**5-inch FPV quadcopter for civil protection crews**

**Who and why**
- A national civil protection agency, buying by tender for its fire brigades, trains pilots and looks into damaged buildings.
- Crews need a ready-built 5-inch first-person-view quadcopter. They supply batteries and straps, and repair it themselves.

**Volume**
- 3,000 a year.

**Performance**
- Full thrust 16 N at each rotor, in bursts of a few seconds. Otherwise near hover, about 5 minutes a sortie.
- Carries 350 g: a 200 g battery and a 150 g action camera.
- At most 420 g without battery.

**Size**
- Stands with propellers on, but without battery and action camera, in a case bay 350 x 300 x 110 mm.

**View**
- Pilot's camera settable by hand from level to at least 40° up.
- In a head-on knock against a flat obstacle at the nose, the lens must not touch first.

**Repair**
- Crash damage at one rotor is mended with hand tools, leaving the electronics mounted.
- Few kinds of structural spares; ISO metric screws.

**Must fit the agency's stock**
- Six-cell lithium polymer packs, 22.2 V, 1,300 mAh, XT60 plug.
- Analogue 5.8 GHz goggles; control radios on 915 MHz and 2.4 GHz.
- Motors: four M3 on a 16 mm circle. Propellers: 5 mm bore, M5 nut.
- Boards: 30.5 x 30.5 mm, M3. Video transmitter: 20 x 20 mm, M2. Camera: 19 mm wide, M2 side screws.

**Environment**
- Dry weather, 0 to 40 °C, dusty rooms. No flight in rain.

**Maker**
- A drone builder with machining, sheet metal, printing, moulding, routing and electronics assembly, and outside suppliers for castings, forgings, profiles, rubber, springs, coatings, heat treatment and catalogue parts.

# The design

**What full thrust does to everything else**

The craft is put at 380 g, so with 350 g of load it weighs 7.2 N. Four rotors at 16 N give 64 N, or 64 / 0.73 = 88 m/s². That sets three load cases:

- each arm lifts 16 N at its end;
- the payload presses on its seat with 0.35 x 88 = 31 N;
- the battery feeds 4 x 40 = 160 A for seconds, against about 6 A in hover.

**Where the rotors and arms go**

The propellers sweep 130 mm. I put the motors 184 mm apart across and 140 mm fore and aft.

Fore and aft propellers are then 10.1 mm apart. Screw play can take 1.7 mm. At full thrust each arm end also tilts 0.5°, which closes the pair by 25 x 0.0091 x sin 30° x 2 = 0.2 mm. About 8 mm is left, less the blades' own stretch at speed. With the motors 134 mm apart it would be 2 mm, and on phenolic arms 1 mm.

| Choice | Taken | Alternative and why it loses |
|---|---|---|
| Rotor pattern | 184 x 140: 54 mm between left and right discs, for a body about 43 wide | Square, same diagonal: 163 x 163 leaves 33 mm, and the nose is 38 over its standoffs |
| Arm direction | 30° to the cross axis, through a standoff at (16.5, 27); 82.3 mm free | Aimed at the centre: 89.8 mm free, bends 30% more, and runs into the board screws |
| Frame | Four separate arms between two plates | One-piece plate: one broken arm scraps the frame and strips the electronics |
| Arm thickness | 5 mm | 4 mm bends (5/4)³ = 1.95 times as far |

One arm fits every corner, because it is turned over for the other hand; hence the chamfers on both faces. Two M3 screws hold it. An open slot in the root passes the board screw, so the arm slides outward while the boards stay put. Its tip reaches 21.5 mm beyond the motor axis, 7 mm past the bell, so a knock along the arm meets it before the motor.

**Laminate: what it gives and what it takes**

The plates are phenolic laminate. It insulates under live boards and leads, and does not screen the antennas at the tail. The arms are carbon laminate. Strength at full thrust would be ample in either: 16 N x 82 mm / 43 mm³ = 31 MPa, and phenolic, the weaker, breaks at about 100 MPa in bending.

Stiffness decides for carbon. At phenolic's 8 GPa the arm end would rise 16 x 82³ / (3 x 8,000 x 108) = 3.4 mm. With 45 g at its end, the arm would ring near 51 Hz. Carbon sheet at 55 GPa gives 0.5 mm and about 135 Hz, but it conducts. So the motor leads lie on the arm under a cover and cross its edge 2.7 mm above it, and the plates stay phenolic, under the boards and by the antennas. Loaded, the rotors hover at 30,000 x √(7.2 / 64) = 10,100 rpm, or 168 Hz, and slower without the action camera, so how hard 135 Hz arms shake there must be tested first, and the receiver's range beside them.

**Thrust from a 130 mm disc**

The ideal power for 16 N is 16^1.5 / √(2 x 1.2 x 0.0133) = 360 W. A 22 x 7 mm stator wound for 1,900 rpm/V gives 5 mN m an ampere, so 40 A gives 0.2 N m. At 30,000 rpm that is 630 W, and the propeller must turn 57% of it into thrust. Three blades are used; two of the same shape would need about 1.22 times the speed.

- **Drive:** direct outrunner, 14 poles, 12 slots, air gap 0.2 mm.
- **Bearings:** two 684 (4 x 9 x 4), centres 7.5 mm apart. A tight fit may need some 600 N to press, which would dent the balls. So the lower bearing goes in after the rotor, and each ring is backed directly.
- **Propeller drive:** at 1,000 N of nut preload and friction 0.2, the seat holds about 0.8 N m, against 0.2.

**Fitting the electronics into 28 mm**

Eight standoffs set the bay. Both boards ride on silicone grommets, so that motor vibration reaches the gyroscope weakened. The speed controller lies below, near the motor leads, and the flight controller above it with 5.6 mm between boards. The board screws end 2.5 mm under the top plate. Nylon spacers keep the lower board 3.8 mm above the root screws' tips.

The capacitor is tied to a tongue of the speed controller and moves with it, so its legs carry nothing.

**A camera that tilts but never leads**

The camera sits between two 2.5 mm side plates. One M2 screw a side is the pivot, with a curved spring washer under its head; a second runs in an arc slot that ends the travel at 0° and 45°. The lens reaches furthest forward near 24°, 15.9 mm from the pivot. The plates' noses stand 17 mm ahead of it, so they lead by 1.1 mm at worst.

With plain washers, both pivot screws would have to be slackened and tightened at each change of tilt. The spring washers press with about 20 N each. At friction 0.2 on both faces of both plates, 1.8 mm from the axis, the camera is held by 4 x 0.2 x 20 x 1.8 = 29 N mm, which a finger overcomes with 2 N at the lens. Full thrust without the action camera gives 110 m/s². With the camera's centre of mass up to 5 mm from the pivot, that turns it with 0.0075 x 110 x 5 = 4 N mm.

**Materials and processes at 3,000 a year**

| Pieces | Material | Process | What it asks of the shape |
|---|---|---|---|
| Arms | carbon laminate | routed, dust drawn off | round inner corners |
| Bottom, clamp, top and side plates | phenolic laminate | routed | round inner corners, reliefs at tabs and slots |
| Standoffs | aluminium 6061-T6 | turned, anodised | knurled ends to hold while tightening |
| Motor base, bell | aluminium 7075-T6 | turned, milled, anodised | round blanks, then legs or windows |
| Rotor ring | mild steel S235 | turned, nickel plated | plain steps |
| Shaft | stainless steel 420 | turned, hardened, ground | a plain journal to grind |
| Magnet cage | PA6-GF30 | injection moulded | fingers drawn one way |
| Propellers | PC | injection moulded | cored hub, 0.4 mm trailing edge |
| Wire covers | PC | extruded, sawn | one constant section |
| Antenna mount, dipole holder | TPU | injection moulded | 1° draft |
| Battery pad | rubber EPDM | pressed in a mould | flat adhesive side |
| Both boards | FR4 | etched, assembled | 30.5 mm hole pattern |

Bought: stators, magnets, bearings, camera, video transmitter, receiver, antennas, XT60, capacitor, connectors and screws.

**Leads**

- Three 20 AWG leads run along each arm under a cover, round the standoff and up to their pads.
- Two 12 AWG battery leads rise through the top plate's rear notch. A tie holds them to the antenna mount, so a pull on the plug goes into the frame and not the solder.
- Signal leads use 1 mm keyed plugs. The 9 V socket has five ways and the 5 V receiver's four, so they cannot be swapped.

**Assembly and repair**

1. Press nuts into the bottom plate; clamp the arms under it; fit board screws and standoffs.
2. Build each motor aside and screw it on.
3. Fit speed controller, flight controller, transmitter, receiver and tail parts.
4. Drop in the camera cage; fit wire covers, top plate and pad, then push in the video antenna.
5. Fit the propellers last.

To change an arm, unscrew the motor, peel off the wire cover, take out the arm's two screws, slacken the clamp plate and slide the arm out.

**Check against the brief**

- **16 N a rotor:** to be tested. It needs 57% propeller efficiency and peak current, which is 160 / 1.3 = 123 C from the pack.
- **5 minutes a sortie:** to be tested. 1.3 Ah x 0.8 / 6 A gives 10 minutes of hover, and each 5 s burst at 160 A costs about 2 of them.
- **350 g payload:** met for strength; the top plate sees about 16 MPa at 31 N, against phenolic's 100 MPa.
- **420 g:** 380 g estimated, to be weighed.
- **350 x 300 x 110 mm:** met, 314 x 270 x 96 mm with propellers and antenna.
- **Camera to 40°:** met for travel, 0° to 45°. Setting it by hand is to be tested: 29 N mm of friction against 4 at full thrust lets a finger turn the camera and still holds it, but how tight to set the screws has to be found by trial.
- **Lens behind the frame:** met, by 1.1 mm at the worst tilt with the craft level, and by 0.7 mm with it 45° nose down.
- **Repair with boards in place, few spares:** met for arms, one kind for all corners, and for propellers. Met for a broken motor too, with a soldering iron among the hand tools: its three leads are soldered at the board's edge. Their pads lie 19.4 mm from the centre line and the flight controller above ends at 19, so the iron reaches them from the side.
- **Stock interfaces:** met: motors on four M3 at a 16 mm circle, 5 mm propeller shaft with M5 nut, boards 30.5 x 30.5 mm on M3, transmitter 20 x 20 mm on M2, camera 19 mm wide on M2, six-cell pack on an XT60, analogue video on 5.8 GHz, control on 915 MHz and 2.4 GHz.
- **ISO screws:** met, all are metric to ISO 7380 or ISO 7045.
- **0 to 40 °C, dust:** to be tested. The open frame cools the boards but does not seal them.
- **3,000 a year:** the processes suit it; not costed.

Weak spots:

- **Arm shake.** The arms ring near 135 Hz. The rotors hover at 168 Hz loaded and at 149 Hz without the action camera, which is close. This is the first thing to test. If they shake too hard, the arm's thickness must change: 7 mm, with longer screws, would ring near 135 x (7/5)^1.5 = 224 Hz, above both hover speeds.
- **Battery current.** The XT60 is rated at 60 A and sees 160 A in bursts. The speed controller's copper at the minus pad is estimated to overheat at a steady 95 A. A burst at 160 A heats it (160 / 95)² = 2.8 times as fast, so how hot it gets in 5 s has to be worked out, then tested. The flight controller is set to throttle back to 60 A, the plug's rating, once a burst has lasted 5 s. If the test shows that plug or pad stands less, the time is set shorter.
- **Isolation.** There is no main fuse or switch; unplugging isolates. Until then the pack feeds a short circuit in the battery leads or the speed controller, so whether the agency wants a fuse or switch is still to be asked before release.

The tests of arm shake, of the receiver's range beside carbon arms and of the battery current, and the agency's answer on a fuse or switch, hold up release for flight. The setting of the camera's pivot screws holds up delivery to your crews.

design.py (build123d, millimetres) builds the pieces and their assembly, and ends with product, the parts list, where each made piece names the folder of its shop programs. Its other words: bodies: what moves as one, the first standing still; joins: how the copies of a body hold; joints: a tree, each at 0 in the pose drawn; holds_by: the pair that keeps a setting, or hand, or load; stops: copies that meet at the end of a range; cables: drawn only; order: each copy with the way it comes from, and how far; show: about six seconds of the product at work; in_place: wound, tied or threaded where it sits; yearly: how many are made in a year; spec: the ratings, loads, sizes and flows of such a product; drives: what moves each axis; tools: tool points with their payload; balances: it walks, flies, swims or balances. Part 1 of 2:

FILE: design.py
"""5-inch FPV quadcopter. The nose points to -y; left and right are the pilot's, so +x is the left side."""
import math

from build123d import *


# ---------------------------------------------------------------- frame
MOTOR_X, MOTOR_Y = 92, 70  # keeps fore and aft blade tips 10 apart
ARM_T, BOTTOM_T, TOP_T, SIDE_T = 5, 2.5, 2, 2.5
CLAMP_T = 2
EDGE_CHAMFER = 0.5
M3_HOLE, M2_HOLE = 3.2, 2.2
M3_CLOSE_HOLE = 3.1  # the two screws that set an arm's angle
BUTTON_HEAD_H = 1.65  # ISO 7380 M3: the craft stands on these heads
STANDOFF_D, STANDOFF_WAIST_D, STANDOFF_L, STANDOFF_GRIP = 5, 4.6, 28, 6
STANDOFF_THREAD, STANDOFF_DRILLED, STANDOFF_MOUTH_D = 7.5, 9.5, 3.3

Z_CLAMP = BUTTON_HEAD_H
Z_ARM = Z_CLAMP + CLAMP_T
Z_MOTOR = Z_ARM + ARM_T
Z_DECK = Z_MOTOR + BOTTOM_T
Z_TOP = Z_DECK + STANDOFF_L
Z_PAD = Z_TOP + TOP_T

POST_X, POST_Y, NOSE_POST_Y = 16.5, 27, -65
TAIL_POST_X, TAIL_POST_Y = 11.5, 86
BODY_HALF = 20.5
STACK_PITCH = 30.5  # 30.5 x 30.5 flight stack
VTX_PITCH, VTX_Y = 20, 66  # 20 x 20 transmitter mount
PRESS_NUT_HOLE, PRESS_NUT_D, PRESS_NUT_H, PRESS_NUT_SHANK = 4.2, 5.56, 1.5, 1.5  # KF2-M3 broaching nut
CENTRE_HOLE_D, TAIL_NOTCH_W = 12, 5

ARM_ANGLE = math.degrees(math.atan2(MOTOR_Y - POST_Y, MOTOR_X - POST_X))
ARM_REACH = math.hypot(MOTOR_X - POST_X, MOTOR_Y - POST_Y)
ARM_HALF, MOTOR_PAD_HALF = 5.3, 10
GUARD_L, GUARD_HALF, GUARD_HOLE_AT, GUARD_HOLE_D = 21.5, 4, 15, 4.6
ROOT_SCREW_X, ROOT_SCREW_Y = 4, 16.5  # far from the standoff's screw, and from the battery pads
ROOT_GAP, ROOT_BUTT_Y, ROOT_SLOT_W, ROOT_PRONG = 0.05, 12, 3.6, 3
SHAFT_RELIEF_D = 6.5
MOTOR_BOLT_CIRCLE = 16  # 16 x 16 M3 motor mount

TAB_Y, FOOT_TAB_Y, TAB_L, TAB_PLAY, SHEET_PLAY = -62, -73, 4, 0.1, 0.25
DOG_BONE_W, DOG_BONE_L, TAB_RELIEF_D = 1.3, 4.2, 1.7

PAD_T, STUD_H, STUD_D, STUD_PITCH = 2.7, 0.3, 1.3, 2
COVER_L, COVER_W, COVER_H, COVER_WALL, COVER_BEVEL, COVER_FROM_MOTOR = 50, 9.6, 4, 1.2, 1, 18

# ---------------------------------------------------------------- motor, 2207; heights from the top of the arm
BELL_D, BELL_WINDOW_R = 28.4, 13
Z_SKIRT, Z_RIM, Z_PROP = 4.8, 15.7, 18.4
PROP_SEAT_D, SPOKES, SPOKE_ROOT_R = 11.6, 5, 6
SPOKE_HALF_ROOT, SPOKE_HALF_RIM, SPLIT_ROOT_D, SPLIT_RIM_D, WINDOW_CORNER = 2.3, 1.75, 2.2, 1.3, 0.85
Z_RING_TOP, Z_SPOKE_FOOT, Z_HUB_UNDER, HUB_UNDER_R = 13.9, 14.3, 15.2, 8.5
BELL_BORE, RING_D, RING_BORE, RING_LIP_BORE, Z_RING = 27.2, 27.16, 25.2, 24, 5.1
POLES, MAGNET_T, MAGNET_ARC, MAGNET_L, Z_MAGNET_TOP = 14, 1.38, 21, 7.2, 13.3
MAGNET_R, Z_MAGNET = RING_BORE / 2 - 0.02, Z_MAGNET_TOP - MAGNET_L
CAGE_BORE, FINGER_W, FINGER_H, FINGER_LEAD_IN = 22.7, 0.9, 3, 0.2
SERRATIONS, SERRATION_W, SERRATION_DEPTH, SERRATION_FROM, SERRATION_TO = 10, 1.2, 0.2, 4, 6.6  # the propeller's hub beds into them
SLOTS, STATOR_D, STATOR_H, Z_STATOR = 12, 22, 7, 6.3
YOKE_R, TOOTH_W, TOOTH_TIP_R, TOOTH_TIP_ARC = 6.6, 1.6, 10.3, 22
COIL_R, COIL_TURNS, COIL_TURN_W, COIL_END = 6.9, 4, 0.8, 1.1
BEARING_BORE, BEARING_D, BEARING_W, BEARING_INNER_D = 4, 9, 4, 5.6  # 684ZZ
BEARING_SEAT_D = BEARING_D - 0.01  # N7
TUBE_D, TUBE_BORE, BASE_HUB_D, Z_LOWER_BEARING = 10.96, 8, 12.6, 1.8
Z_TUBE_TOP = Z_STATOR + STATOR_H
LEG_W, LEG_H, LEG_FOOT_R, LEG_TOP_R = 4.8, 4, 10.3, 11
SHIM_D, SHIM_T, END_PLAY = 6, 0.3, 0.1  # the shim is chosen to give this play
WASHER_D, WASHER_BORE, WASHER_T = 5, 2.7, 0.5  # ISO 7092 M2.5
COLLAR_D, HUB_BORE, HUB_PRESS, SHAFT_SEAT_L = 7, 5.5, 0.03, 3
SHAFT_D, SHAFT_BORE, Z_SHAFT_TOP, SHAFT_THREAD_L = 5, 2.5, 32.1, 8.5  # M5 propeller shaft; full thread stands one pitch past the nut's nylon ring
SHAFT_TAP_DRILL, SHAFT_TAP_L, Z_SHAFT_BORE = 2.05, 5.5, 16
Z_SHAFT_END = Z_LOWER_BEARING - END_PLAY
Z_COLLAR = Z_TUBE_TOP + SHIM_T
LEAD_IN = 0.3
NUT_AF, NUT_FLANGE_D, NUT_H, NUT_RIM_H = 8, 10.4, 6.1, 0.5

# ---------------------------------------------------------------- propeller, 5.1 x 3.6 inch
HUB_D, HUB_H, PROP_BORE, HUB_DRAFT = 13.2, 6.8, 5.1, 1.5
HUB_POCKETS, HUB_POCKET_D, HUB_POCKET_R, HUB_POCKET_DEPTH = 6, 1.8, 4.55, 4.5
BLADES = 3
TRAILING_EDGE, CAMBER = 0.4, 0.025  # the camber is a share of the chord
# radius, leading edge, trailing edge, rise from the one to the other, height of the chord's middle, thickness
BLADE = [
    (4, 4.6, -4.2, 3.2, 3.3, 2.4),
    (11, 5.8, -5.0, 4.6, 3.3, 2.0),
    (18, 6.5, -6.5, 5.6, 3.3, 1.7),
    (25, 6.8, -7.3, 5.8, 3.3, 1.55),
    (32, 6.9, -7.0, 5.5, 3.4, 1.5),
    (40, 6.6, -5.9, 4.5, 3.6, 1.3),
    (48, 5.7, -4.7, 3.2, 3.8, 1.2),
    (55, 4.4, -3.9, 2.2, 4.0, 1.1),
    (61, 2.4, -3.4, 1.4, 4.1, 1.05),
    (64.9, 0, -3.0, 0.7, 4.1, 0.7),
]
# share of the chord from the nose, share of the thickness; the outer blade and its rear are kept full enough for the melt
AEROFOIL = [(0.025, 0.46), (0.1, 0.8), (0.3, 1), (0.6, 0.96), (0.88, 0.72)]

# ---------------------------------------------------------------- camera
CAMERA_W, LENS_D, LENS_FRONT, LENS_RECESS = 19, 14, 14.5, 0.9  # 19 x 19 micro camera
CAMERA_BACK, CAMERA_FRONT, CAMERA_NOSE, LOCK_RING_L = 6, 2, 5.5, 1.8  # from the pivot
CAMERA_Y, CAMERA_Z, CAMERA_TILT, CAMERA_MAX_TILT = -70, 26.5, 12, 45
CAMERA_STOP_R, CAMERA_SLOT_W, CAMERA_THREAD, PIVOT_WASHER_T, STOP_SCREW_GAP = 6.5, 2.2, 3.2, 0.4, 0.2
SIDE_X = (CAMERA_W + SIDE_T) / 2
SIDE_NOSE_Y = -87  # ahead of the lens at every tilt

# ---------------------------------------------------------------- boards and radio
BOARD_T, BOARD_HOLE_D, BOARD_CORNER = 1.6, 4, 3
GROMMET_D, GROMMET_FLANGE = 6, 2.8
GROMMET_H = 2 * GROMMET_FLANGE + BOARD_T
SPACER_H = 2  # keeps the speed controller off the frame's screws when the grommets give
Z_STACK = Z_DECK + PRESS_NUT_H + SPACER_H
Z_ESC = Z_STACK + GROMMET_FLANGE
Z_FC = Z_ESC + GROMMET_H
ESC_W, ESC_L, ESC_TAB_W, ESC_NOSE, ESC_TAB_END = 43, 45, 23, -26.5, 31
ESC_TONGUE_W, ESC_TONGUE_END = 8, 41
FC_W, FC_L = 38, 40
PHASE_PAD_X, PHASE_PAD_Y, PHASE_HOLE_D = 19.4, (19.4, 8.7, 2.9), 1.3
BATTERY_PAD_X, BATTERY_PAD_Y, BATTERY_HOLE_D = 7.3, 26.8, 3
CAPACITOR_D, CAPACITOR_L, CAPACITOR_Y, CAPACITOR_PITCH, CAPACITOR_PAD_Y, CAPACITOR_HOLE_D = 10, 20, 27.5, 5, 25, 0.8
Z_CAPACITOR = Z_ESC + BOARD_T + CAPACITOR_D / 2
POWER_LEAD_D = 4.1  # 12 AWG silicone wire
TIE_W, TIE_T, TIE_HEAD_W, TIE_HEAD_H = 2.5, 1, 4.5, 3.6
CAPACITOR_TIE_Y = CAPACITOR_Y + CAPACITOR_L / 2
SH_PITCH, SH_DEPTH, SH_H, SH_PLUG = 1, 4.3, 2.9, 2  # JST SH, side entry
# ways, x and y of the mouth, turn (0: the mouth faces the nose)
ESC_SOCKET = (8, 0, ESC_NOSE + 0.5, 0)
FC_ESC_SOCKET = (8, -4, -FC_L / 2 + 0.5, 0)
FC_CAMERA_SOCKET = (3, 6.5, -FC_L / 2 + 0.5, 0)
FC_VTX_SOCKET = (5, -6.5, FC_L / 2 - 0.5, 180)  # 9 V: the 5 V receiver's plug doesn't fit it
FC_RX_SOCKET = (4, 6.5, FC_L / 2 - 0.5, 180)
VTX_W, VTX_H, VTX_THREAD = 27, 6, 4
RX_X, RX_Y, RX_W, RX_L, RX_H = 12, 41, 11, 18, 3.6

# ---------------------------------------------------------------- tail
SLEEVE_D, SLEEVE_BORE, FORK_MOUTH, TAIL_BAR_H, TAIL_DRAFT = 8.4, 4.7, 4.3, 5.5, 1
MAST_Y, MAST_Z, MAST_LEAN, MAST_D, MAST_L = 95, 44.5, 25, 8, 16
STALK_D, STALK_L, ANTENNA_HEAD_D, ANTENNA_HEAD_H = 3.3, 40.5, 13, 14.5
HEAD_FOOT_D, HEAD_FOOT_H, HEAD_SEAM_Z = 9.5, 1, 3.8
DIPOLE_Y, DIPOLE_Z, DIPOLE_W, DIPOLE_T, DIPOLE_H = 94, 13, 14, 5, 8.5
LONG_DIPOLE, SHORT_DIPOLE, DIPOLE_DROOP, DIPOLE_WIRE = 157, 52, 3, 1.4
CRADLE_WALL, CRADLE_DEPTH, TAIL_GRIP = 2, 6, 0.3
CRADLE_FRONT, CRADLE_BACK = DIPOLE_Y - DIPOLE_T / 2 - CRADLE_WALL - 0.6, DIPOLE_Y + DIPOLE_T / 2 + CRADLE_WALL
Z_SLEEVE_TOP, SLEEVE_TOP_BORE = Z_TOP - TAIL_BAR_H + 0.1, 5.1  # the antenna mount stands on the sleeves
MAST_GRIP_L, MAST_GUIDE_D = 5, 3.35  # only the bore's foot grips the stalk, with about 35 N
LUG_Y, LUG_Z, LUG_W, LUG_L, LUG_H, LUG_WALL = 78.3, 33.5, 8, 4.8, 6, 1.5  # takes the battery leads' tie
XT60_W, XT60_T, XT60_PITCH, XT60_BODY_L, XT60_CAP_L = 15.5, 8.1, 7.2, 13, 11.5  # XT60H
XT60_RIBS, XT60_RIB_PITCH = 3, 1.5
XT60_AT = Pos(-10.3, 82, 73.5) * Rot(0, -24, 0) * Rot(-42, 0, 0) * Rot(0, 0, -14)

BOTTOM = (Align.CENTER, Align.CENTER, Align.MIN)
ARM_FRAME = Pos(MOTOR_X, MOTOR_Y) * Rot(0, 0, ARM_ANGLE)


def four(x, y):
    return [(x, -y), (-x, -y), (-x, y), (x, y)]


def two(x, y):
    return [(x, y), (-x, y)]


def arm_to_frame(u, v):
    """A point of the rear left arm (u along it from the motor, v across) in the frame."""
    return tuple((ARM_FRAME * Pos(u, v)).position)[:2]


def frame_to_arm(x, y):
    return tuple((ARM_FRAME.inverse() * Pos(x, y)).position)[:2]


ARM_POSTS = four(POST_X, POST_Y)
END_POSTS = two(POST_X, NOSE_POST_Y) + two(TAIL_POST_X, TAIL_POST_Y)
ROOT_SCREWS = four(ROOT_SCREW_X, ROOT_SCREW_Y)
STACK_SCREWS = four(STACK_PITCH / 2, STACK_PITCH / 2)
VTX_SCREWS = [(x, VTX_Y + y) for x, y in four(VTX_PITCH / 2, VTX_PITCH / 2)]
MOTOR_SCREWS = four(*[MOTOR_BOLT_CIRCLE / 2 * math.sqrt(0.5)] * 2)


def symmetric(half):
    """A whole outline from the corners (x, y, radius) of its +x half."""
    return half + [(-x, y, r) for x, y, r in reversed(half) if x]


def outline(corners):
    """A sketch through corners (x, y, radius)."""
    turning = sum(a[0] * b[1] - a[1] * b[0] for a, b in zip(corners, corners[1:] + corners[:1]))
    corners = corners if turning > 0 else corners[::-1]
    with BuildSketch(mode=Mode.PRIVATE) as sketch:
        with BuildLine():
            FilletPolyline(*[(x, y) for x, y, _ in corners], radius=[r for _, _, r in corners], close=True)
        make_face()
    return sketch.sketch


def section(points):
    """Half a section, (radius, height) at each corner, ready to revolve about z."""
    return Plane.XZ * Face(Wire.make_polygon(points))


def dog_bone():
    """The slot for a side plate's tab, with reliefs for the cutter at its corners."""
    with BuildSketch(mode=Mode.PRIVATE) as slot:
        Rectangle(SIDE_T + SHEET_PLAY, TAB_L + TAB_PLAY)
        with GridLocations(0, TAB_L + TAB_PLAY - DOG_BONE_W, 1, 2):
            SlotOverall(DOG_BONE_L, DOG_BONE_W)
    return slot.sketch


def rim(part, end):
    """The outer edges of a plate's upper (-1) or lower (0) face."""
    return part.faces().filter_by(Plane.XY).sort_by(Axis.Z)[end].outer_wire().edges()


# ================================================================ frame
def arm_outline():
    slot_u, slot_v = frame_to_arm(STACK_PITCH / 2, STACK_PITCH / 2)
    half_slot, lean = ROOT_SLOT_W / 2, math.radians(ARM_ANGLE)
    prong_v = slot_v - half_slot - ROOT_PRONG

    def at_x(x, v):
        return (x - MOTOR_X + v * math.sin(lean)) / math.cos(lean), v

    tip = [(-15, ARM_HALF, 15), (-8, MOTOR_PAD_HALF, 8), (7, MOTOR_PAD_HALF, 12), (GUARD_L, GUARD_HALF, 3.5)]
    # The roots butt on the centre line, and an open slot passes the stack screw
    root = [
        (*at_x(ROOT_GAP, ARM_HALF), 1),
        (*frame_to_arm(ROOT_GAP, ROOT_BUTT_Y), 2),
        (slot_u - 10, slot_v + half_slot, 2),
        (slot_u + half_slot, slot_v + half_slot, 1.5),
        (slot_u + half_slot, slot_v - half_slot, 1.5),
        (slot_u - 4, slot_v - half_slot, 1),
        (slot_u - 4, prong_v, 1),
        (*at_x(BODY_HALF - 0.5, prong_v), 3),
        (*at_x(BODY_HALF - 0.5, -ARM_HALF), 2),
    ]
    return outline(root + [(u, -v, r) for u, v, r in tip] + tip[::-1])


def make_arm():
    """One arm serves all four corners: it is turned over for the other hand."""
    with BuildPart() as arm:
        extrude(arm_outline(), ARM_T)
        chamfer(rim(arm, 0) + rim(arm, -1), EDGE_CHAMFER)
        with Locations(*MOTOR_SCREWS):
            Hole(M3_HOLE / 2)
        with Locations((-ARM_REACH, 0), frame_to_arm(ROOT_SCREW_X, ROOT_SCREW_Y)):
            Hole(M3_CLOSE_HOLE / 2)
        Hole(SHAFT_RELIEF_D / 2)
        with Locations((GUARD_HOLE_AT, 0)):
            Hole(GUARD_HOLE_D / 2)
    return arm.part


def make_bottom_plate():
    nose = [(0, -77, 12), (8, -81, 4), (13.5, -81, 3), (BODY_HALF, -69, 4)]
    tail = [(BODY_HALF, 33, 10), (18.5, 40, 10), (18.5, 70, 20), (15.5, TAIL_POST_Y + 5, 4)]
    notch = [(TAIL_NOTCH_W / 2, TAIL_POST_Y + 5, 1.5), (TAIL_NOTCH_W / 2, TAIL_POST_Y + 1, 1.5)]  # passes the antenna's tie
    with BuildPart() as plate:
        extrude(outline(symmetric(nose + tail + notch)), BOTTOM_T)
        chamfer(rim(plate, -1), EDGE_CHAMFER)
        with BuildSketch():
            with Locations(*two(SIDE_X, TAB_Y), *two(SIDE_X, FOOT_TAB_Y)):
                add(dog_bone())
            Circle(CENTRE_HOLE_D / 2)
            with Locations((0, -45), (0, VTX_Y)):
                RectangleRounded(12, 18, 4)  # lightening and cooling windows
        extrude(amount=BOTTOM_T, mode=Mode.SUBTRACT)
        with Locations(*ARM_POSTS):
            Hole(M3_CLOSE_HOLE / 2)
        with Locations(*END_POSTS):
            Hole(M3_HOLE / 2)
        with Locations(*ROOT_SCREWS, *STACK_SCREWS):
            Hole(PRESS_NUT_HOLE / 2)
        with Locations(*VTX_SCREWS):
            Hole(M2_HOLE / 2)
    return plate.part


def make_clamp_plate():
    """Clamps the arm roots from below"""
    quarter = [(15, 0, 12), (BODY_HALF, 10, 5), (BODY_HALF, 31.5, 4), (11, 31.5, 5), (5, 27, 5)]
    with BuildPart() as plate:
        extrude(outline(symmetric([(x, -y, r) for x, y, r in quarter[:0:-1]] + quarter)), CLAMP_T)
        with Locations(*ARM_POSTS, *ROOT_SCREWS):
            Hole(M3_CLOSE_HOLE / 2)
        with Locations(*STACK_SCREWS):
            Hole(M3_HOLE / 2)
        Hole(CENTRE_HOLE_D / 2)
    return plate.part


def make_top_plate():
    camera_notch = [(0, -62, 8), (5.5, -63.5, 4), (8.5, -68, 3), (8.5, -72.5, 1)]
    side = [(15.5, -72.5, 3), (20.3, -68, 4), (20.3, -35, 20), (21.5, -24, 8), (19.7, -13, 20), (19.7, 9, 20), (21.7, 21, 8), (20.3, 35, 20), (20.3, 62, 40), (17, 82, 15)]
    lead_notch = [(12.5, 91, 3), (7.3, 91, 2), (6.3, 72, 3), (0, 68.5, 6)]
    with BuildPart() as plate:
        extrude(outline(symmetric(camera_notch + side + lead_notch)), TOP_T)
        chamfer(rim(plate, -1), EDGE_CHAMFER)
        with BuildSketch():
            with Locations(*two(SIDE_X, TAB_Y)):
                add(dog_bone())
        extrude(amount=TOP_T, mode=Mode.SUBTRACT)
        with Locations(*ARM_POSTS, *END_POSTS):
            Hole(M3_HOLE / 2)
    return plate.part


def make_side_plate():
    """Lies flat: its x is the frame's y, its y the height above the bottom plate."""
    back, horn, pivot = -56.5, -72.8, (CAMERA_Y, CAMERA_Z - Z_DECK)
    body = [(back, 0, 1), (back, STANDOFF_L, 1), (horn, STANDOFF_L, 0), (horn, STANDOFF_L + 1.8, 0.5), (-76, STANDOFF_L + 1.8, 2), (SIDE_NOSE_Y, 23, 8), (SIDE_NOSE_Y, 9, 8), (-79, 0, 2)]
    tabs = [(TAB_Y, STANDOFF_L, TOP_T), (TAB_Y, 0, -BOTTOM_T), (FOOT_TAB_Y, 0, -BOTTOM_T)]
    with BuildPart() as plate:
        with BuildSketch():
            add(outline(body))
            for y, root, length in tabs:
                with Locations((y, root + length / 2)):
                    Rectangle(TAB_L, abs(length))
                with Locations((y, root)), GridLocations(TAB_L + TAB_RELIEF_D, 0, 2, 1):
                    Circle(TAB_RELIEF_D / 2, mode=Mode.SUBTRACT)
            with Locations((horn + TAB_RELIEF_D / 2, STANDOFF_L)):
                Circle(TAB_RELIEF_D / 2, mode=Mode.SUBTRACT)
            SlotArc(Edge.make_circle(CAMERA_STOP_R, Plane((*pivot, 0)), 90 - CAMERA_MAX_TILT, 90), CAMERA_SLOT_W, mode=Mode.SUBTRACT)  # ends the tilt
        extrude(amount=SIDE_T)
        with Locations(pivot):
            Hole(CAMERA_SLOT_W / 2)
    return plate.part


def standoff_profile():
    r, waist, slope = STANDOFF_D / 2, STANDOFF_WAIST_D / 2, 0.6
    half = [(r - 0.2, 0), (r, 0.2), (r, STANDOFF_GRIP), (waist, STANDOFF_GRIP + slope)]
    return half + [(x, STANDOFF_L - z) for x, z in reversed(half)]


def make_standoff():
    """Both thick ends are knurled and tapped M3."""
    with BuildPart() as post:
        revolve(section([(0, 0), *standoff_profile(), (0, STANDOFF_L)]))
        with Locations(Pos(0, 0, STANDOFF_L), Rot(180, 0, 0)):
            CounterSinkHole(1.5, STANDOFF_MOUTH_D / 2, STANDOFF_THREAD, 90)
            Hole(1.25, STANDOFF_DRILLED)
    return post.part


def pad_outline():
    edge = [(10, -23, 2), (19.3, -15.5, 2), (19.3, 15, 2), (13, 22.5, 1), (12.5, 30.5, 1), (19.7, 35.5, 1.5), (19.7, 53, 2), (9, 58, 5), (0, 61, 5)]
    windows = [
        [(0, -18.5, 1), (9.5, -7, 0.7), (6, -4.5, 1.5), (0, -7, 2)],
        [(0, 4, 2), (5.7, 0, 0.6), (5.7, 20.5, 0.6), (0, 16, 2)],
        [(0, 37, 2), (5, 35.5, 1), (8, 38.5, 1), (8, 48, 1.5), (0, 53, 4)],
    ]
    with BuildSketch(mode=Mode.PRIVATE) as pad:
        add(outline(symmetric(edge)))
        for window in windows:
            add(outline(symmetric(window)), mode=Mode.SUBTRACT)
    return pad.sketch


def make_battery_pad():
    face = pad_outline().face()
    column = STUD_PITCH * math.sqrt(3) / 2
    border = [tuple(p)[:2] for edge in face.edges() for p in edge.positions([k / 40 for k in range(40)])]
    grid = [(i * column, (j - (i + 1) % 2 / 2) * STUD_PITCH) for i in range(-11, 12) for j in range(-12, 31)]
    studs = [p for p in grid if face.is_inside(p) and min(math.dist(p, q) for q in border) > STUD_D / 2 + 0.2]
    with BuildPart() as pad:
        extrude(face, PAD_T)
        add([Solid.make_cylinder(STUD_D / 2, STUD_H, Plane((*p, PAD_T))) for p in studs], clean=False)
    return pad.part


def cover_profile():
    """Corners of the extruded channel: across the arm, up."""
    out, inner, roof, bevel = COVER_W / 2, COVER_W / 2 - COVER_WALL, COVER_H - COVER_WALL, 0.4
    half = [(inner - bevel, roof), (inner, roof - bevel), (inner, 0), (out, 0), (out, COVER_H - COVER_BEVEL), (out - COVER_BEVEL, COVER_H)]
    return half + [(-y, z) for y, z in reversed(half)]


def make_wire_cover():
    with BuildPart() as cover:
        with BuildSketch(Plane.YZ):
            Polygon(*cover_profile(), align=None)
        extrude(amount=COVER_L)
    return cover.part


MAST_AT = Pos(0, MAST_Y, MAST_Z) * Rot(-MAST_LEAN, 0, 0)
DIPOLE_COAX_X, DIPOLE_COAX_Z = 3.5, DIPOLE_Z + 6.5


def make_antenna_mount():
    """Its forks grip the rear standoffs between the holder's sleeves and the top plate."""
    r, high, mast, bore, guide = SLEEVE_D / 2, TAIL_BAR_H / 2, MAST_D / 2, (STALK_D - TAIL_GRIP) / 2, MAST_GUIDE_D / 2
    reach = TAIL_POST_X + r
    fall = reach * math.tan(math.radians(TAIL_DRAFT))
    middle = Pos(0, TAIL_POST_Y, Z_TOP - high)
    with BuildPart() as mount:
        extrude(middle * outline(symmetric([(0, -r - fall, 0), (reach, -r, r - 0.2), (reach, r, r - 0.2), (0, r + fall, 0)])), high, both=True)
        extrude(middle * Rot(90, 0, 0) * outline(symmetric([(0, -high, 0), (reach + 1, fall - high, 0), (reach + 1, high - fall, 0), (0, high, 0)])), SLEEVE_D, both=True, mode=Mode.INTERSECT)
        with BuildPart(mode=Mode.PRIVATE) as tube:
            revolve(section([(0, -MAST_L), (bore + 0.6, -MAST_L), (mast, 1 - MAST_L), (mast, -0.6), (bore + 1, 0), (0, 0)]))
        with Locations(MAST_AT):
            add(tube.part)
        grip_top = MAST_GRIP_L - MAST_L
        mast_bore = section([(0, -MAST_L - 1), (bore, -MAST_L - 1), (bore, grip_top), (guide, grip_top + 0.6), (guide, -LEAD_IN), (guide + LEAD_IN, 0), (0, 0)])
        revolve(MAST_AT * mast_bore, Axis(MAST_AT), mode=Mode.SUBTRACT)
        with BuildSketch(Plane.YZ):
            with Locations((LUG_Y + LUG_L / 2, LUG_Z)):
                RectangleRounded(LUG_L, LUG_H, 1)
        extrude(amount=LUG_W / 2, both=True, taper=TAIL_DRAFT)
        with BuildSketch(Plane.YZ):
            with Locations((LUG_Y + LUG_WALL, LUG_Z)):
                Rectangle(TIE_T + 0.4, TIE_W + 0.5, align=(Align.MIN, Align.CENTER))
        extrude(amount=LUG_W / 2, both=True, taper=-TAIL_DRAFT, mode=Mode.SUBTRACT)
        with BuildSketch(Plane(middle), mode=Mode.PRIVATE) as forks:
            with PolarLocations(TAIL_POST_X, 2):
                Circle(SLEEVE_BORE / 2)
                Polygon((0, -FORK_MOUTH / 2), (r, -FORK_MOUTH / 2 - 0.1), (r, FORK_MOUTH / 2 + 0.1), (0, FORK_MOUTH / 2), align=None)
        extrude(forks.sketch, TAIL_BAR_H, both=True, mode=Mode.SUBTRACT)
    return mount.part


def make_dipole_holder():
    """Its sleeves stand on the bottom plate round the rear standoffs and carry the antenna mount; its cradle takes the receiver's antenna"""
    top, posts = DIPOLE_Z + CRADLE_DEPTH, two(TAIL_POST_X, TAIL_POST_Y)
    with BuildPart() as holder:
        with BuildSketch(Plane.XY.offset(Z_DECK)):
            with Locations(*posts):
                Circle(SLEEVE_D / 2)
        extrude(amount=Z_SLEEVE_TOP - Z_DECK, taper=TAIL_DRAFT)
        extrude(Pos(0, 0, Z_DECK) * outline(symmetric([(TAIL_POST_X, CRADLE_FRONT, 0), (DIPOLE_W / 2 + CRADLE_WALL, CRADLE_BACK, 1.5)])), top - Z_DECK, taper=TAIL_DRAFT)
        with Locations(*[Pos(x, y, Z_DECK) * Rot(180, 0, 0) for x, y in posts]):
            CounterSinkHole(SLEEVE_BORE / 2, SLEEVE_BORE / 2 + 0.4, STANDOFF_GRIP, 90)
        with Locations(*[(x, y, Z_DECK + STANDOFF_GRIP) for x, y in posts]):
            Cone(SLEEVE_BORE / 2, SLEEVE_TOP_BORE / 2, Z_SLEEVE_TOP - Z_DECK - STANDOFF_GRIP, align=BOTTOM, mode=Mode.SUBTRACT)
        # The pocket, and notches for the dipoles and the coaxial lead
        for width, length, at in ((DIPOLE_W + 0.2, DIPOLE_T - TAIL_GRIP - 0.1, (0, DIPOLE_Y, DIPOLE_Z)), (2 * TAIL_POST_X, DIPOLE_WIRE + 0.6, (0, DIPOLE_Y, DIPOLE_Z + 1)), (2.4, 6, (DIPOLE_COAX_X, CRADLE_FRONT + 2, DIPOLE_COAX_Z - 1.2))):
            with BuildSketch(Plane(at)):
                Rectangle(width, length)
            extrude(amount=CRADLE_DEPTH, taper=-TAIL_DRAFT, mode=Mode.SUBTRACT)
    return holder.part


# ================================================================ motor
def base_profile():
    """The outside of the turned blank, from the tube's top down."""
    tube, hub = TUBE_D / 2, BASE_HUB_D / 2
    return [(tube - LEAD_IN, Z_TUBE_TOP), (tube, Z_TUBE_TOP - LEAD_IN), (tube, Z_STATOR), (hub, Z_STATOR), (hub, LEG_H), (LEG_TOP_R, LEG_H), (LEG_FOOT_R, 0)]


def base_bore():
    """Both bearing seats and the shoulder between them, from the bottom up."""
    seat, waist, lower, upper = BEARING_SEAT_D / 2, TUBE_BORE / 2, Z_LOWER_BEARING + BEARING_W, Z_TUBE_TOP - BEARING_W
    return [(seat + LEAD_IN, 0), (seat, LEAD_IN), (seat, lower), (waist, lower), (waist, upper), (seat, upper), (seat, Z_TUBE_TOP - 0.2), (seat + 0.2, Z_TUBE_TOP)]


def base_star():
    """The hub and its four legs, seen from above."""
    with BuildSketch(mode=Mode.PRIVATE) as star:
        Circle(BASE_HUB_D / 2 + 0.3)
        with PolarLocations(0, 2, 45, 180):
            RectangleRounded(2 * LEG_TOP_R + 0.4, LEG_W, 1.6)
        fillet([v for v in star.vertices() if Vector(v).length < MOTOR_BOLT_CIRCLE / 2], 2.5)
    return star.sketch


def make_motor_base():
    with BuildPart() as base:
        revolve(section(base_profile() + base_bore()))
        extrude(base_star(), Z_TUBE_TOP, mode=Mode.INTERSECT)
        with Locations(*MOTOR_SCREWS):
            Hole(1.5)
    return base.part


def bell_outside():
    r = BELL_D / 2
    return [(r - 0.25, Z_SKIRT), (r, Z_SKIRT + 0.8), (r, Z_RIM - 0.5), (r - 0.5, Z_RIM), (PROP_SEAT_D / 2, Z_PROP)]


def bell_inside():
    r = BELL_BORE / 2
    return [(r + 0.1, Z_SKIRT), (r, Z_SKIRT + LEAD_IN), (r, Z_RING_TOP), (BELL_WINDOW_R - 0.2, Z_RING_TOP), (BELL_WINDOW_R - 0.2, Z_SPOKE_FOOT), (HUB_UNDER_R, Z_HUB_UNDER)]


def bell_windows():
    """One window between two spokes, and the split down the middle of one spoke."""
    step = 360 / SPOKES
    with BuildSketch(mode=Mode.PRIVATE) as window:
        Circle(BELL_WINDOW_R)
        Circle(SPOKE_ROOT_R, mode=Mode.SUBTRACT)
        flank = [Vector(SPOKE_ROOT_R - 1, SPOKE_HALF_ROOT), Vector(BELL_WINDOW_R + 4, 2 * SPOKE_HALF_RIM - SPOKE_HALF_ROOT + 0.25)]
        other = [Vector(p.X, -p.Y).rotate(Axis.Z, step) for p in reversed(flank)]
        Polygon(*flank, *other, align=None, mode=Mode.INTERSECT)
        fillet(window.vertices(), WINDOW_CORNER)
    with BuildSketch(mode=Mode.PRIVATE) as split:
        a, b = SPOKE_ROOT_R + SPLIT_ROOT_D / 2, BELL_WINDOW_R - SPLIT_RIM_D / 2 - 0.3
        sin = (SPLIT_ROOT_D - SPLIT_RIM_D) / 2 / (b - a)
        touch = [(x + d / 2 * sin, d / 2 * math.sqrt(1 - sin * sin)) for x, d in ((a, SPLIT_ROOT_D), (b, SPLIT_RIM_D))]
        Polygon(*[(x, -y) for x, y in touch], *touch[::-1], align=None)
        for x, d in ((a, SPLIT_ROOT_D), (b, SPLIT_RIM_D)):
            with Locations((x, 0)):
                Circle(d / 2)
    return window.sketch, split.sketch


def make_bell():
    bore = HUB_BORE / 2
    with BuildPart() as bell:
        revolve(section(bell_outside() + [(bore, Z_PROP), (bore, Z_HUB_UNDER + LEAD_IN), (bore + LEAD_IN, Z_HUB_UNDER)] + bell_inside()[::-1]))
        with BuildSketch(Plane.XY.offset(Z_RING_TOP - 1)):
            for opening in bell_windows():
                with PolarLocations(0, SPOKES):
                    add(opening)
        extrude(amount=Z_PROP, mode=Mode.SUBTRACT)
        with BuildSketch(Plane.XY.offset(Z_PROP)):
            with PolarLocations((SERRATION_FROM + SERRATION_TO) / 2, SERRATIONS):
                SlotCenterToCenter(SERRATION_TO - SERRATION_FROM, SERRATION_W)
        extrude(amount=-SERRATION_DEPTH, mode=Mode.SUBTRACT)
    return bell.part


def make_rotor_ring():
    """Carries the flux between the magnets, which seat on its lip"""
    r, bore, lip = RING_D / 2, RING_BORE / 2, RING_LIP_BORE / 2
    with BuildPart() as ring:
        revolve(section([(bore + 0.2, Z_RING), (r, Z_RING), (r, Z_RING_TOP - LEAD_IN), (r - LEAD_IN, Z_RING_TOP), (lip, Z_RING_TOP), (lip, Z_MAGNET_TOP), (bore, Z_MAGNET_TOP), (bore, Z_RING + 0.2)]))
    return ring.part


def make_shaft():
    """Hollow. The knurled seat carries the torque; the propeller nut draws the bell down onto the collar."""
    journal, collar, seat, stud = BEARING_BORE / 2, COLLAR_D / 2, (HUB_BORE + HUB_PRESS) / 2, SHAFT_D / 2
    seat_top = Z_HUB_UNDER + SHAFT_SEAT_L
    with BuildPart() as shaft:
        revolve(section([
            (0, Z_SHAFT_END), (journal - 0.2, Z_SHAFT_END), (journal, Z_SHAFT_END + LEAD_IN), (journal, Z_COLLAR), (collar, Z_COLLAR), (collar, Z_HUB_UNDER),
            (seat, Z_HUB_UNDER), (seat, seat_top - 0.4), (stud, seat_top), (stud, Z_SHAFT_TOP - 0.5), (stud - 0.5, Z_SHAFT_TOP), (0, Z_SHAFT_TOP),
        ]))
        Hole(SHAFT_TAP_DRILL / 2)
        with Locations((0, 0, Z_SHAFT_TOP)):
            Hole(SHAFT_BORE / 2, Z_SHAFT_TOP - Z_SHAFT_BORE)
        with Locations(Pos(0, 0, Z_SHAFT_END) * Rot(180, 0, 0)):
            Hole(1.25, SHAFT_TAP_L)
    return shaft.part


def make_magnet():
    with BuildPart() as magnet:
        revolve(Rot(0, 0, -MAGNET_ARC / 2) * section([(MAGNET_R - MAGNET_T, Z_MAGNET), (MAGNET_R, Z_MAGNET), (MAGNET_R, Z_MAGNET_TOP), (MAGNET_R - MAGNET_T, Z_MAGNET_TOP)]), revolution_arc=MAGNET_ARC)
    return magnet.part


def make_magnet_n():
    """North pole toward the stator; it alternates with its opposite."""
    return make_magnet()


def make_magnet_s():
    """South pole toward the stator."""
    return make_magnet()


def make_magnet_cage():
    """Its fingers set the pole pitch, and its ring shuts the magnets in under the rotor ring's lip"""
    half, top = FINGER_W / 2, Z_MAGNET + FINGER_H
    finger = symmetric([(half, Z_MAGNET, 0), (half, top - 3 * FINGER_LEAD_IN, 0), (half - FINGER_LEAD_IN, top, 0)])
    with BuildPart(mode=Mode.PRIVATE) as comb:
        extrude(Plane.YZ.offset(CAGE_BORE / 2 - 0.5) * outline(finger), MAGNET_T + 1)
    with BuildPart() as cage:
        with Locations((0, 0, Z_RING)):
            Cylinder(MAGNET_R + 1, Z_MAGNET - Z_RING, align=BOTTOM)
        with PolarLocations(0, POLES, 180 / POLES):
            add(comb.part)
        revolve(section([(CAGE_BORE / 2, Z_RING), (MAGNET_R, Z_RING), (MAGNET_R, Z_MAGNET), (MAGNET_R - 0.1, top), (CAGE_BORE / 2 + 0.05, top)]), mode=Mode.INTERSECT)
    return cage.part


def make_balancing_putty():
    """Pressed into a gap between two magnets, worth 0.14 g mm; the balancing machine says which gaps, and how full"""
    gap, low = 360 / POLES - MAGNET_ARC, Z_MAGNET + FINGER_H + 0.2
    with BuildPart() as putty:
        revolve(Rot(0, 0, -gap / 2) * section([(CAGE_BORE / 2, low), (RING_BORE / 2, low), (RING_BORE / 2, Z_MAGNET_TOP), (CAGE_BORE / 2, Z_MAGNET_TOP)]), revolution_arc=gap)
    return putty.part


def make_stator_core():
    with BuildPart() as core:
        with BuildSketch(Plane.XY.offset(Z_STATOR)):
            Circle(STATOR_D / 2)
            Circle(TOOTH_TIP_R, mode=Mode.SUBTRACT)
            with PolarLocations(TOOTH_TIP_R, SLOTS, 180 / SLOTS):
                Rectangle(3, TOOTH_TIP_R * math.radians(360 / SLOTS - TOOTH_TIP_ARC), mode=Mode.SUBTRACT)
            Circle(YOKE_R)
            with PolarLocations((YOKE_R + TOOTH_TIP_R) / 2, SLOTS):
                Rectangle(TOOTH_TIP_R - YOKE_R + 0.6, TOOTH_W)
            Circle(TUBE_D / 2 + 0.02, mode=Mode.SUBTRACT)
        extrude(amount=STATOR_H)
    return core.part


def make_winding():
    """Twelve coils, and the ring of cross-over wires under them from which the leads leave; each coil is drawn as four plain, stepped turns"""
    with BuildPart(mode=Mode.PRIVATE) as coil:
        for turn in range(COIL_TURNS):
            r = COIL_R + turn * COIL_TURN_W
            width = 2 * r * math.tan(math.pi / SLOTS) - 0.35
            with BuildSketch(Plane.YZ.offset(r)):
                with Locations((0, Z_STATOR + STATOR_H / 2)):
                    RectangleRounded(width, STATOR_H + 2 * COIL_END - 0.3 * (turn % 2), 1.4)
                    Rectangle(TOOTH_W, STATOR_H, mode=Mode.SUBTRACT)
            extrude(amount=COIL_TURN_W)
    with BuildPart() as winding:
        with PolarLocations(0, SLOTS):
            add(coil.part)
        low = Z_STATOR - COIL_END - 0.5
        revolve(section([(COIL_R + 0.15, low), (COIL_R + 1.4, low), (COIL_R + 1.4, low + 1), (COIL_R + 0.15, low + 1)]))
    return winding.part


def make_tube(outside, bore, length):
    with BuildPart() as tube:
        Cylinder(outside / 2, length, align=BOTTOM)
        Hole(bore / 2)
    return tube.part


def make_bearing_inner():
    return make_tube(BEARING_INNER_D, BEARING_BORE, BEARING_W)


def make_bearing_outer():
    r, bore, land = BEARING_D / 2, BEARING_INNER_D / 2 + 0.05, TUBE_BORE / 2 - 0.2
    with BuildPart() as ring:
        revolve(section([(bore, 0.3), (land, 0.3), (land, 0), (r, 0), (r, BEARING_W), (land, BEARING_W), (land, BEARING_W - 0.3), (bore, BEARING_W - 0.3)]))
    return ring.part


def make_shim():
    return make_tube(SHIM_D, BEARING_BORE + 0.1, SHIM_T)


def make_shaft_washer():
    return make_tube(WASHER_D, WASHER_BORE, WASHER_T)


LEAD_D, LEAD_PITCH, LEAD_Z, LEAD_SLEEVE_L = 1.7, 2, 1.8, 5.6  # 20 AWG silicone wire


def make_lead_sleeve():
    with BuildPart() as sleeve:
        with BuildSketch(Plane.YZ):
            with Locations((0, LEAD_Z)):
                SlotOverall(8.8, 2 * LEAD_Z)
                SlotOverall(2 * LEAD_PITCH + LEAD_D, LEAD_D, mode=Mode.SUBTRACT)
        extrude(amount=LEAD_SLEEVE_L)
    return sleeve.part


# ================================================================ propellers
def blade_section(station, hand):
    """A cambered aerofoil with a round nose and a fine trailing edge. hand is 1 for anticlockwise and -1 for clockwise."""
    r, lead, trail, rise, mid, thick = station

    def point(share, lift):
        arch = 4 * CAMBER * (lead - trail) * share * (1 - share)
        return Vector(r, hand * (lead - share * (lead - trail)), mid + (0.5 - share) * rise + arch + lift)

    def surface(side):
        points = [point(share, side * swell * thick / 2) for share, swell in AEROFOIL] + [point(1, side * TRAILING_EDGE / 2)]
        knots = [math.sqrt(share) for share, _ in AEROFOIL]
        leaving = [Vector(0, 0, side * thick / 2 * AEROFOIL[0][1] / knots[0]), (points[-1] - points[-2]) * 2.4 / (1 - AEROFOIL[-1][0])]
        return Edge.make_spline([point(0, 0), *points], leaving, parameters=[0, *knots, 1], scale=False)

    back, face = surface(1), surface(-1)
    return Face(Wire([back, Edge.make_line(back @ 1, face @ 1), face]))


def make_propeller(hand):
    r, draft = HUB_D / 2, HUB_H / 2 * math.tan(math.radians(HUB_DRAFT))
    with BuildPart(mode=Mode.PRIVATE) as blade:
        loft([blade_section(station, hand) for station in BLADE])
    with BuildPart() as propeller:
        revolve(section([(0, 0), (r - draft, 0), (r, HUB_H / 2), (r - draft, HUB_H), (0, HUB_H)]))
        with PolarLocations(0, BLADES):
            add(blade.part)
        Cone(PROP_BORE / 2 + 0.07, PROP_BORE / 2, HUB_H, align=BOTTOM, mode=Mode.SUBTRACT)
        with PolarLocations(HUB_POCKET_R, HUB_POCKETS, 180 / HUB_POCKETS):
            Cone(HUB_POCKET_D / 2, HUB_POCKET_D / 2 - 0.08, HUB_POCKET_DEPTH, align=BOTTOM, mode=Mode.SUBTRACT)
    return propeller.part


def make_propeller_ccw():
    return make_propeller(1)


def make_propeller_cw():
    return make_propeller(-1)


def make_propeller_nut():
    with BuildPart() as nut:
        with BuildSketch():
            RegularPolygon(NUT_AF / 2, 6, major_radius=False)
        extrude(amount=4.2)
        revolve(section([(0, 0), (NUT_FLANGE_D / 2, 0), (NUT_FLANGE_D / 2, 0.8), (3.9, 1.5), (3.9, NUT_H - 0.9), (3.3, NUT_H), (2.9, NUT_H), (2.9, NUT_H - NUT_RIM_H), (0, NUT_H - NUT_RIM_H)]))
        Hole(SHAFT_D / 2)
    return nut.part


# ================================================================ bought electrics
CAMERA_HOLES = [(side, z) for z in (0, CAMERA_STOP_R) for side in (1, -1)]
CAMERA_SOCKET_Z = 6


def make_camera():
    """About its pivot, looking along -y."""
    along, r = Plane.XZ, LENS_D / 2
    neck, floor = CAMERA_NOSE + LOCK_RING_L, LENS_FRONT - LENS_RECESS
    with BuildPart() as camera:
        with BuildSketch(along.offset(-CAMERA_BACK)):
            RectangleRounded(CAMERA_W, CAMERA_W, 1)
        extrude(amount=CAMERA_BACK + CAMERA_FRONT)
        with BuildSketch(along.offset(CAMERA_FRONT)):
            RectangleRounded(CAMERA_W, CAMERA_W, 1)
        with BuildSketch(along.offset(CAMERA_NOSE)):
            RectangleRounded(14.5, 14.5, 6)
        loft()
        with BuildSketch(along.offset(CAMERA_NOSE)):
            Circle(7.6)
            with PolarLocations(7.8, 16):
                Circle(0.8, mode=Mode.SUBTRACT)
        extrude(amount=LOCK_RING_L)
        revolve(Rot(90, 0, 0) * section([(0, neck), (6, neck), (6, neck + 2.2), (r, neck + 2.7), (r, LENS_FRONT - 0.6), (r - 0.6, LENS_FRONT), (5.6, LENS_FRONT), (5.2, floor), (0, floor)]), Axis.Y)
        with Locations(*[Pos(side * CAMERA_W / 2, 0, z) * Rot(0, side * 90, 0) for side, z in CAMERA_HOLES]):
            Hole(1, CAMERA_THREAD)
        with Locations((0, CAMERA_BACK + 1.5, CAMERA_SOCKET_Z)):
            Box(5, 3, SH_H)
    return camera.part


def make_camera_glass():
    with BuildPart() as glass:
        with BuildSketch(Plane.XZ):
            with BuildLine():
                Polyline((4.2, 0), (0, 0), (0, 0.85))
                RadiusArc((0, 0.85), (4.2, 0), 11)
            make_face()
        revolve()
    return glass.part


def make_speed_controller():
    """The bare board"""
    nose = [(ESC_TAB_W / 2, ESC_NOSE, 2), (ESC_TAB_W / 2, -ESC_L / 2, 1)]
    side = [(ESC_W / 2, -ESC_L / 2, BOARD_CORNER), (ESC_W / 2, ESC_L / 2, BOARD_CORNER)]
    tab = [(ESC_TAB_W / 2, ESC_L / 2, 1), (ESC_TAB_W / 2, ESC_TAB_END, 2), (ESC_TONGUE_W / 2, ESC_TAB_END, 2), (ESC_TONGUE_W / 2, ESC_TONGUE_END, 2)]
    with BuildPart() as board:
        extrude(outline(symmetric(nose + side + tab)), BOARD_T)
        with Locations(*STACK_SCREWS):
            Hole(BOARD_HOLE_D / 2)
        with Locations(*two(CAPACITOR_PITCH / 2, CAPACITOR_PAD_Y)):
            Hole(CAPACITOR_HOLE_D / 2)
        with Locations(*two(BATTERY_PAD_X, BATTERY_PAD_Y)):
            Hole(BATTERY_HOLE_D / 2)
    return board.part


def make_flight_controller():
    """The bare board"""
    with BuildPart() as board:
        with BuildSketch():
            RectangleRounded(FC_W, FC_L, BOARD_CORNER)
        extrude(amount=BOARD_T)
        with Locations(*STACK_SCREWS):
            Hole(BOARD_HOLE_D / 2)
    return board.part

def make_grommet():
    """As fitted: the stack nuts squeeze it from 8 long"""
    r, neck, upper = GROMMET_D / 2, BOARD_HOLE_D / 2, GROMMET_FLANGE + BOARD_T
    with BuildPart() as grommet:
        revolve(section([(1.5, 0), (r - 0.4, 0), (r, 0.4), (r, GROMMET_FLANGE), (neck, GROMMET_FLANGE), (neck, upper), (r, upper), (r, GROMMET_H - 0.4), (r - 0.4, GROMMET_H), (1.5, GROMMET_H)]))
    return grommet.part


def make_stack_spacer():
    return make_tube(GROMMET_D, M3_HOLE, SPACER_H)


def make_socket(ways):
    """A JST SH socket with its keyed plug in it; the mouth is at the origin and faces -y."""
    with BuildPart() as socket:
        Box(ways * SH_PITCH + 2, SH_DEPTH, SH_H, align=(Align.CENTER, Align.MIN, Align.MIN))
        with Locations((0, 0, SH_H / 2)):
            Box(ways * SH_PITCH + 1, SH_PLUG, SH_H - 0.8, align=(Align.CENTER, Align.MAX, Align.CENTER))
    return socket.part


def make_capacitor():
    """Lies on the speed controller's tongue and rides with it on the grommets; its vent faces aft into free air"""
    with BuildPart() as can:
        with Locations(Pos(0, CAPACITOR_Y, Z_CAPACITOR) * Rot(-90, 0, 0)):
            Cylinder(CAPACITOR_D / 2, CAPACITOR_L, align=BOTTOM)
        fillet(can.edges().filter_by(GeomType.CIRCLE), 0.6)
        for x, y in two(CAPACITOR_PITCH / 2, CAPACITOR_PAD_Y):
            with BuildLine():
                FilletPolyline((x, y, Z_ESC - 0.5), (x, y, Z_CAPACITOR), (x, CAPACITOR_Y + 1, Z_CAPACITOR), radius=1.2)
            with BuildSketch(Plane((x, y, Z_ESC - 0.5))):
                Circle(0.3)
            sweep()
    return can.part


def make_tie(plane, bundle, head_at, head_turn=0):
    """A cable tie drawn tight in that plane round the corners of a bundle, with its tail cut off."""
    inside = outline(bundle)
    with BuildPart() as tie:
        with BuildSketch(plane):
            offset(inside, TIE_T)
            add(inside, mode=Mode.SUBTRACT)
        extrude(amount=TIE_W / 2, both=True)
        with BuildSketch(plane):
            with Locations(Location(head_at, head_turn)):
                Rectangle(TIE_HEAD_W, TIE_HEAD_H, align=(Align.CENTER, Align.MIN))
        extrude(amount=TIE_HEAD_W / 2, both=True)
    return tie.part


def make_capacitor_tie():
    """Holds the can on the board, so that its legs carry nothing"""
    r, foot = CAPACITOR_D / 2, Vector(ESC_TONGUE_W / 2, Z_ESC)
    to_can, top = Vector(0, Z_CAPACITOR) - foot, Z_CAPACITOR + r
    rise = math.atan2(to_can.Y, to_can.X) - math.asin(r / to_can.length)
    bundle = symmetric([(foot.X, foot.Y, 0), (foot.X + (top - foot.Y) / math.tan(rise), top, r - 0.01)])
    return make_tie(Plane.XZ.offset(-CAPACITOR_TIE_Y), bundle, (0, top))


def make_cable_tie():
    """Draws both battery leads onto the antenna mount's lug, so that a pull on the plug goes into the frame"""
    front = LUG_Y - POWER_LEAD_D
    bundle = symmetric([(POWER_LEAD_D, front, POWER_LEAD_D / 2), (POWER_LEAD_D, LUG_Y + LUG_WALL, 0)])
    return make_tie(Plane.XY.offset(LUG_Z), bundle, (0, front), 180)


def make_antenna_tie():
    """Holds the receiver's antenna down in its cradle, clear of the propellers"""
    rim_z, top = DIPOLE_Z + CRADLE_DEPTH, DIPOLE_Z + DIPOLE_H
    corners = [(CRADLE_FRONT, Z_DECK), (CRADLE_BACK, Z_DECK), (CRADLE_BACK, rim_z), (DIPOLE_Y + DIPOLE_T / 2, top), (DIPOLE_Y - DIPOLE_T / 2, top), (CRADLE_FRONT, rim_z)]
    return make_tie(Plane.YZ, [(y, z, 0) for y, z in corners], (DIPOLE_Y, top))


VTX_SOCKET_X, VTX_COAX_Y = -9.5, VTX_W / 2 - 3


def make_video_transmitter():
    """A board in a finned aluminium case, with its supply socket in front and a U.FL socket on top."""
    with BuildPart() as vtx:
        with BuildSketch():
            RectangleRounded(VTX_W, VTX_W, 2.5)
        extrude(amount=VTX_H)
        with Locations((0, -3, VTX_H)), GridLocations(2.4, 0, 7, 1):
            Box(1.2, 17, 3, mode=Mode.SUBTRACT)
        with Locations((VTX_SOCKET_X, -VTX_W / 2 - 1, VTX_H - 2.5)):
            Box(FC_VTX_SOCKET[0] * SH_PITCH + 1, 2, 2.1)
        with Locations((0, VTX_COAX_Y, VTX_H)):
            Cylinder(1, 1.2, align=BOTTOM)
        with Locations(*[Pos(x, y - VTX_Y) * Rot(180, 0, 0) for x, y in VTX_SCREWS]):
            Hole(1, VTX_THREAD)
    return vtx.part


def make_receiver():
    with BuildPart() as receiver:
        Box(RX_W, RX_L, RX_H, align=BOTTOM)
        fillet(receiver.edges().filter_by(Axis.Y).group_by(Axis.Z)[-1], 1.2)
    return receiver.part


def make_video_antenna():
    """The coaxial stalk with its ferrule; the origin is the top of the mast."""
    r = STALK_D / 2
    with BuildPart() as stalk:
        revolve(section([(0, -MAST_L), (r, -MAST_L), (r, STALK_L - 3), (3, STALK_L - 3), (3, STALK_L), (0, STALK_L)]))
    return stalk.part


def make_antenna_head():
    """A cap on a stepped base, with the seam between them."""
    r, foot = ANTENNA_HEAD_D / 2, HEAD_FOOT_D / 2
    with BuildPart() as head:
        with Locations((0, 0, STALK_L + HEAD_FOOT_H)):
            Cylinder(r, ANTENNA_HEAD_H - HEAD_FOOT_H, align=BOTTOM)
        fillet(head.edges().filter_by(GeomType.CIRCLE).sort_by(Axis.Z)[-1], 2.4)
        fillet(head.edges().filter_by(GeomType.CIRCLE).sort_by(Axis.Z)[0], 1.4)
        with Locations((0, 0, STALK_L)):
            Cone(foot - HEAD_FOOT_H, foot, HEAD_FOOT_H, align=BOTTOM)
        with Locations((0, 0, STALK_L + HEAD_SEAM_Z)):
            Torus(r, 0.25, mode=Mode.SUBTRACT)
    return head.part


def make_receiver_antenna():
    """Two dipoles, 915 MHz and 2.4 GHz, from one moulded centre."""
    long_z, short_z, tip = 2.3, 5.6, 11
    with BuildPart() as antenna:
        Box(DIPOLE_W, DIPOLE_T, DIPOLE_H, align=BOTTOM)
        chamfer(antenna.edges().group_by(Axis.Z)[0], 0.5)
        with BuildLine() as wire:
            ThreePointArc((-LONG_DIPOLE / 2, 0, long_z - DIPOLE_DROOP), (0, 0, long_z), (LONG_DIPOLE / 2, 0, long_z - DIPOLE_DROOP))
        with BuildSketch(Plane(wire.line @ 0, z_dir=wire.line % 0)):
            Circle(DIPOLE_WIRE / 2)
        sweep()
        for end, way in ((0, 1), (1, -1)):
            with Locations(Plane(wire.line @ end, z_dir=way * (wire.line % end)).offset(-0.3)):
                Cylinder(1.1, tip, align=BOTTOM)
        with Locations(Pos(0, 0, short_z) * Rot(0, 90, 0)):
            Cylinder(DIPOLE_WIRE / 2, SHORT_DIPOLE - 1)
            with Locations((0, 0, SHORT_DIPOLE / 2 - 1), (0, 0, 1 - SHORT_DIPOLE / 2)):
                Cylinder(0.9, 2)
    return antenna.part


def xt60_outline(inset=0):
    w, t = XT60_W / 2 - inset, XT60_T / 2 - inset
    return outline([(w, -t, 0.6), (w, t, 0.6), (-w + 2.6, t, 0.6), (-w, t - 2.6, 0.6), (-w, -t + 2.6, 0.6), (-w + 2.6, -t, 0.6)])


def make_xt60_plug():
    """The shroud and its two pins; the bevelled side is minus."""
    with BuildPart() as plug:
        extrude(Pos(0, 0, XT60_CAP_L) * xt60_outline(), XT60_BODY_L)
        extrude(Pos(0, 0, XT60_CAP_L + XT60_BODY_L) * xt60_outline(0.8), -8, mode=Mode.SUBTRACT)
        with Locations((0, 0, XT60_CAP_L + 1)), GridLocations(XT60_PITCH, 0, 2, 1):
            Cylinder(1.75, XT60_BODY_L - 2, align=BOTTOM)
        with Locations((0, 0, XT60_CAP_L + 2.2)), GridLocations(0, XT60_T, 1, 2):
            Box(9, 0.8, 1.6, mode=Mode.SUBTRACT)
    return plug.part


def make_xt60_cap():
    with BuildPart() as cap:
        loft([xt60_outline(0.7).face(), Pos(0, 0, XT60_CAP_L) * xt60_outline(0.1).face()])
        for rib in range(XT60_RIBS):
            with Locations((1, 0, XT60_CAP_L / 2 + (rib - 1) * XT60_RIB_PITCH)):
                Box(8, XT60_T - 0.4 + 0.15 * (rib - 1), XT60_RIB_PITCH / 2)
        with GridLocations(XT60_PITCH - 0.8, 0, 2, 1):
            Hole(POWER_LEAD_D / 2 + 0.2)
    return cap.part


# ================================================================ standard fasteners
def make_button_screw(d, length):
    """ISO 7380"""
    head, high, key = {3: (5.7, BUTTON_HEAD_H, 2), 2.5: (4.7, 1.4, 1.5)}[d]
    with BuildPart() as screw:
        with BuildSketch(Plane.XZ):
            with BuildLine():
                Polyline((0.7 * key, high), (0, high), (0, -length), (0.38 * d, -length), (d / 2, 0.12 * d - length), (d / 2, 0), (head / 2, 0), (head / 2, 0.25))
                RadiusArc((head / 2, 0.25), (0.7 * key, high), -head / 2)
            make_face()
        revolve()
        with BuildSketch(Plane.XY.offset(high)):
            RegularPolygon(key / 2, 6, major_radius=False)
        extrude(amount=-0.65 * high, mode=Mode.SUBTRACT)
    return screw.part


def make_pan_screw(length):
    """ISO 7045 M2"""
    with BuildPart() as screw:
        revolve(section([(0, -length), (0.75, -length), (1, 0.25 - length), (1, 0), (2, 0), (2, 0.7), (1.7, 1.25), (1.2, 1.6), (0, 1.6)]))
        with Locations((0, 0, 1.6)), PolarLocations(0, 2, 0, 180):
            Box(2, 0.45, 2, mode=Mode.SUBTRACT)
    return screw.part


def make_pivot_washer():
    """A curved spring washer, drawn as a plain ring at its working height. Its friction holds the tilt, and a finger overcomes it."""
    return make_tube(5, M2_HOLE, PIVOT_WASHER_T)


def make_press_nut():
    """The shank's knurl is 4.68 across and cuts its own grooves in the laminate"""
    shank, r = PRESS_NUT_HOLE / 2 + 0.04, PRESS_NUT_D / 2
    with BuildPart() as nut:
        revolve(section([(1.5, -PRESS_NUT_SHANK), (shank - 0.2, -PRESS_NUT_SHANK), (shank, LEAD_IN - PRESS_NUT_SHANK), (shank, 0), (r, 0), (r, PRESS_NUT_H), (1.5, PRESS_NUT_H)]))
    return nut.part
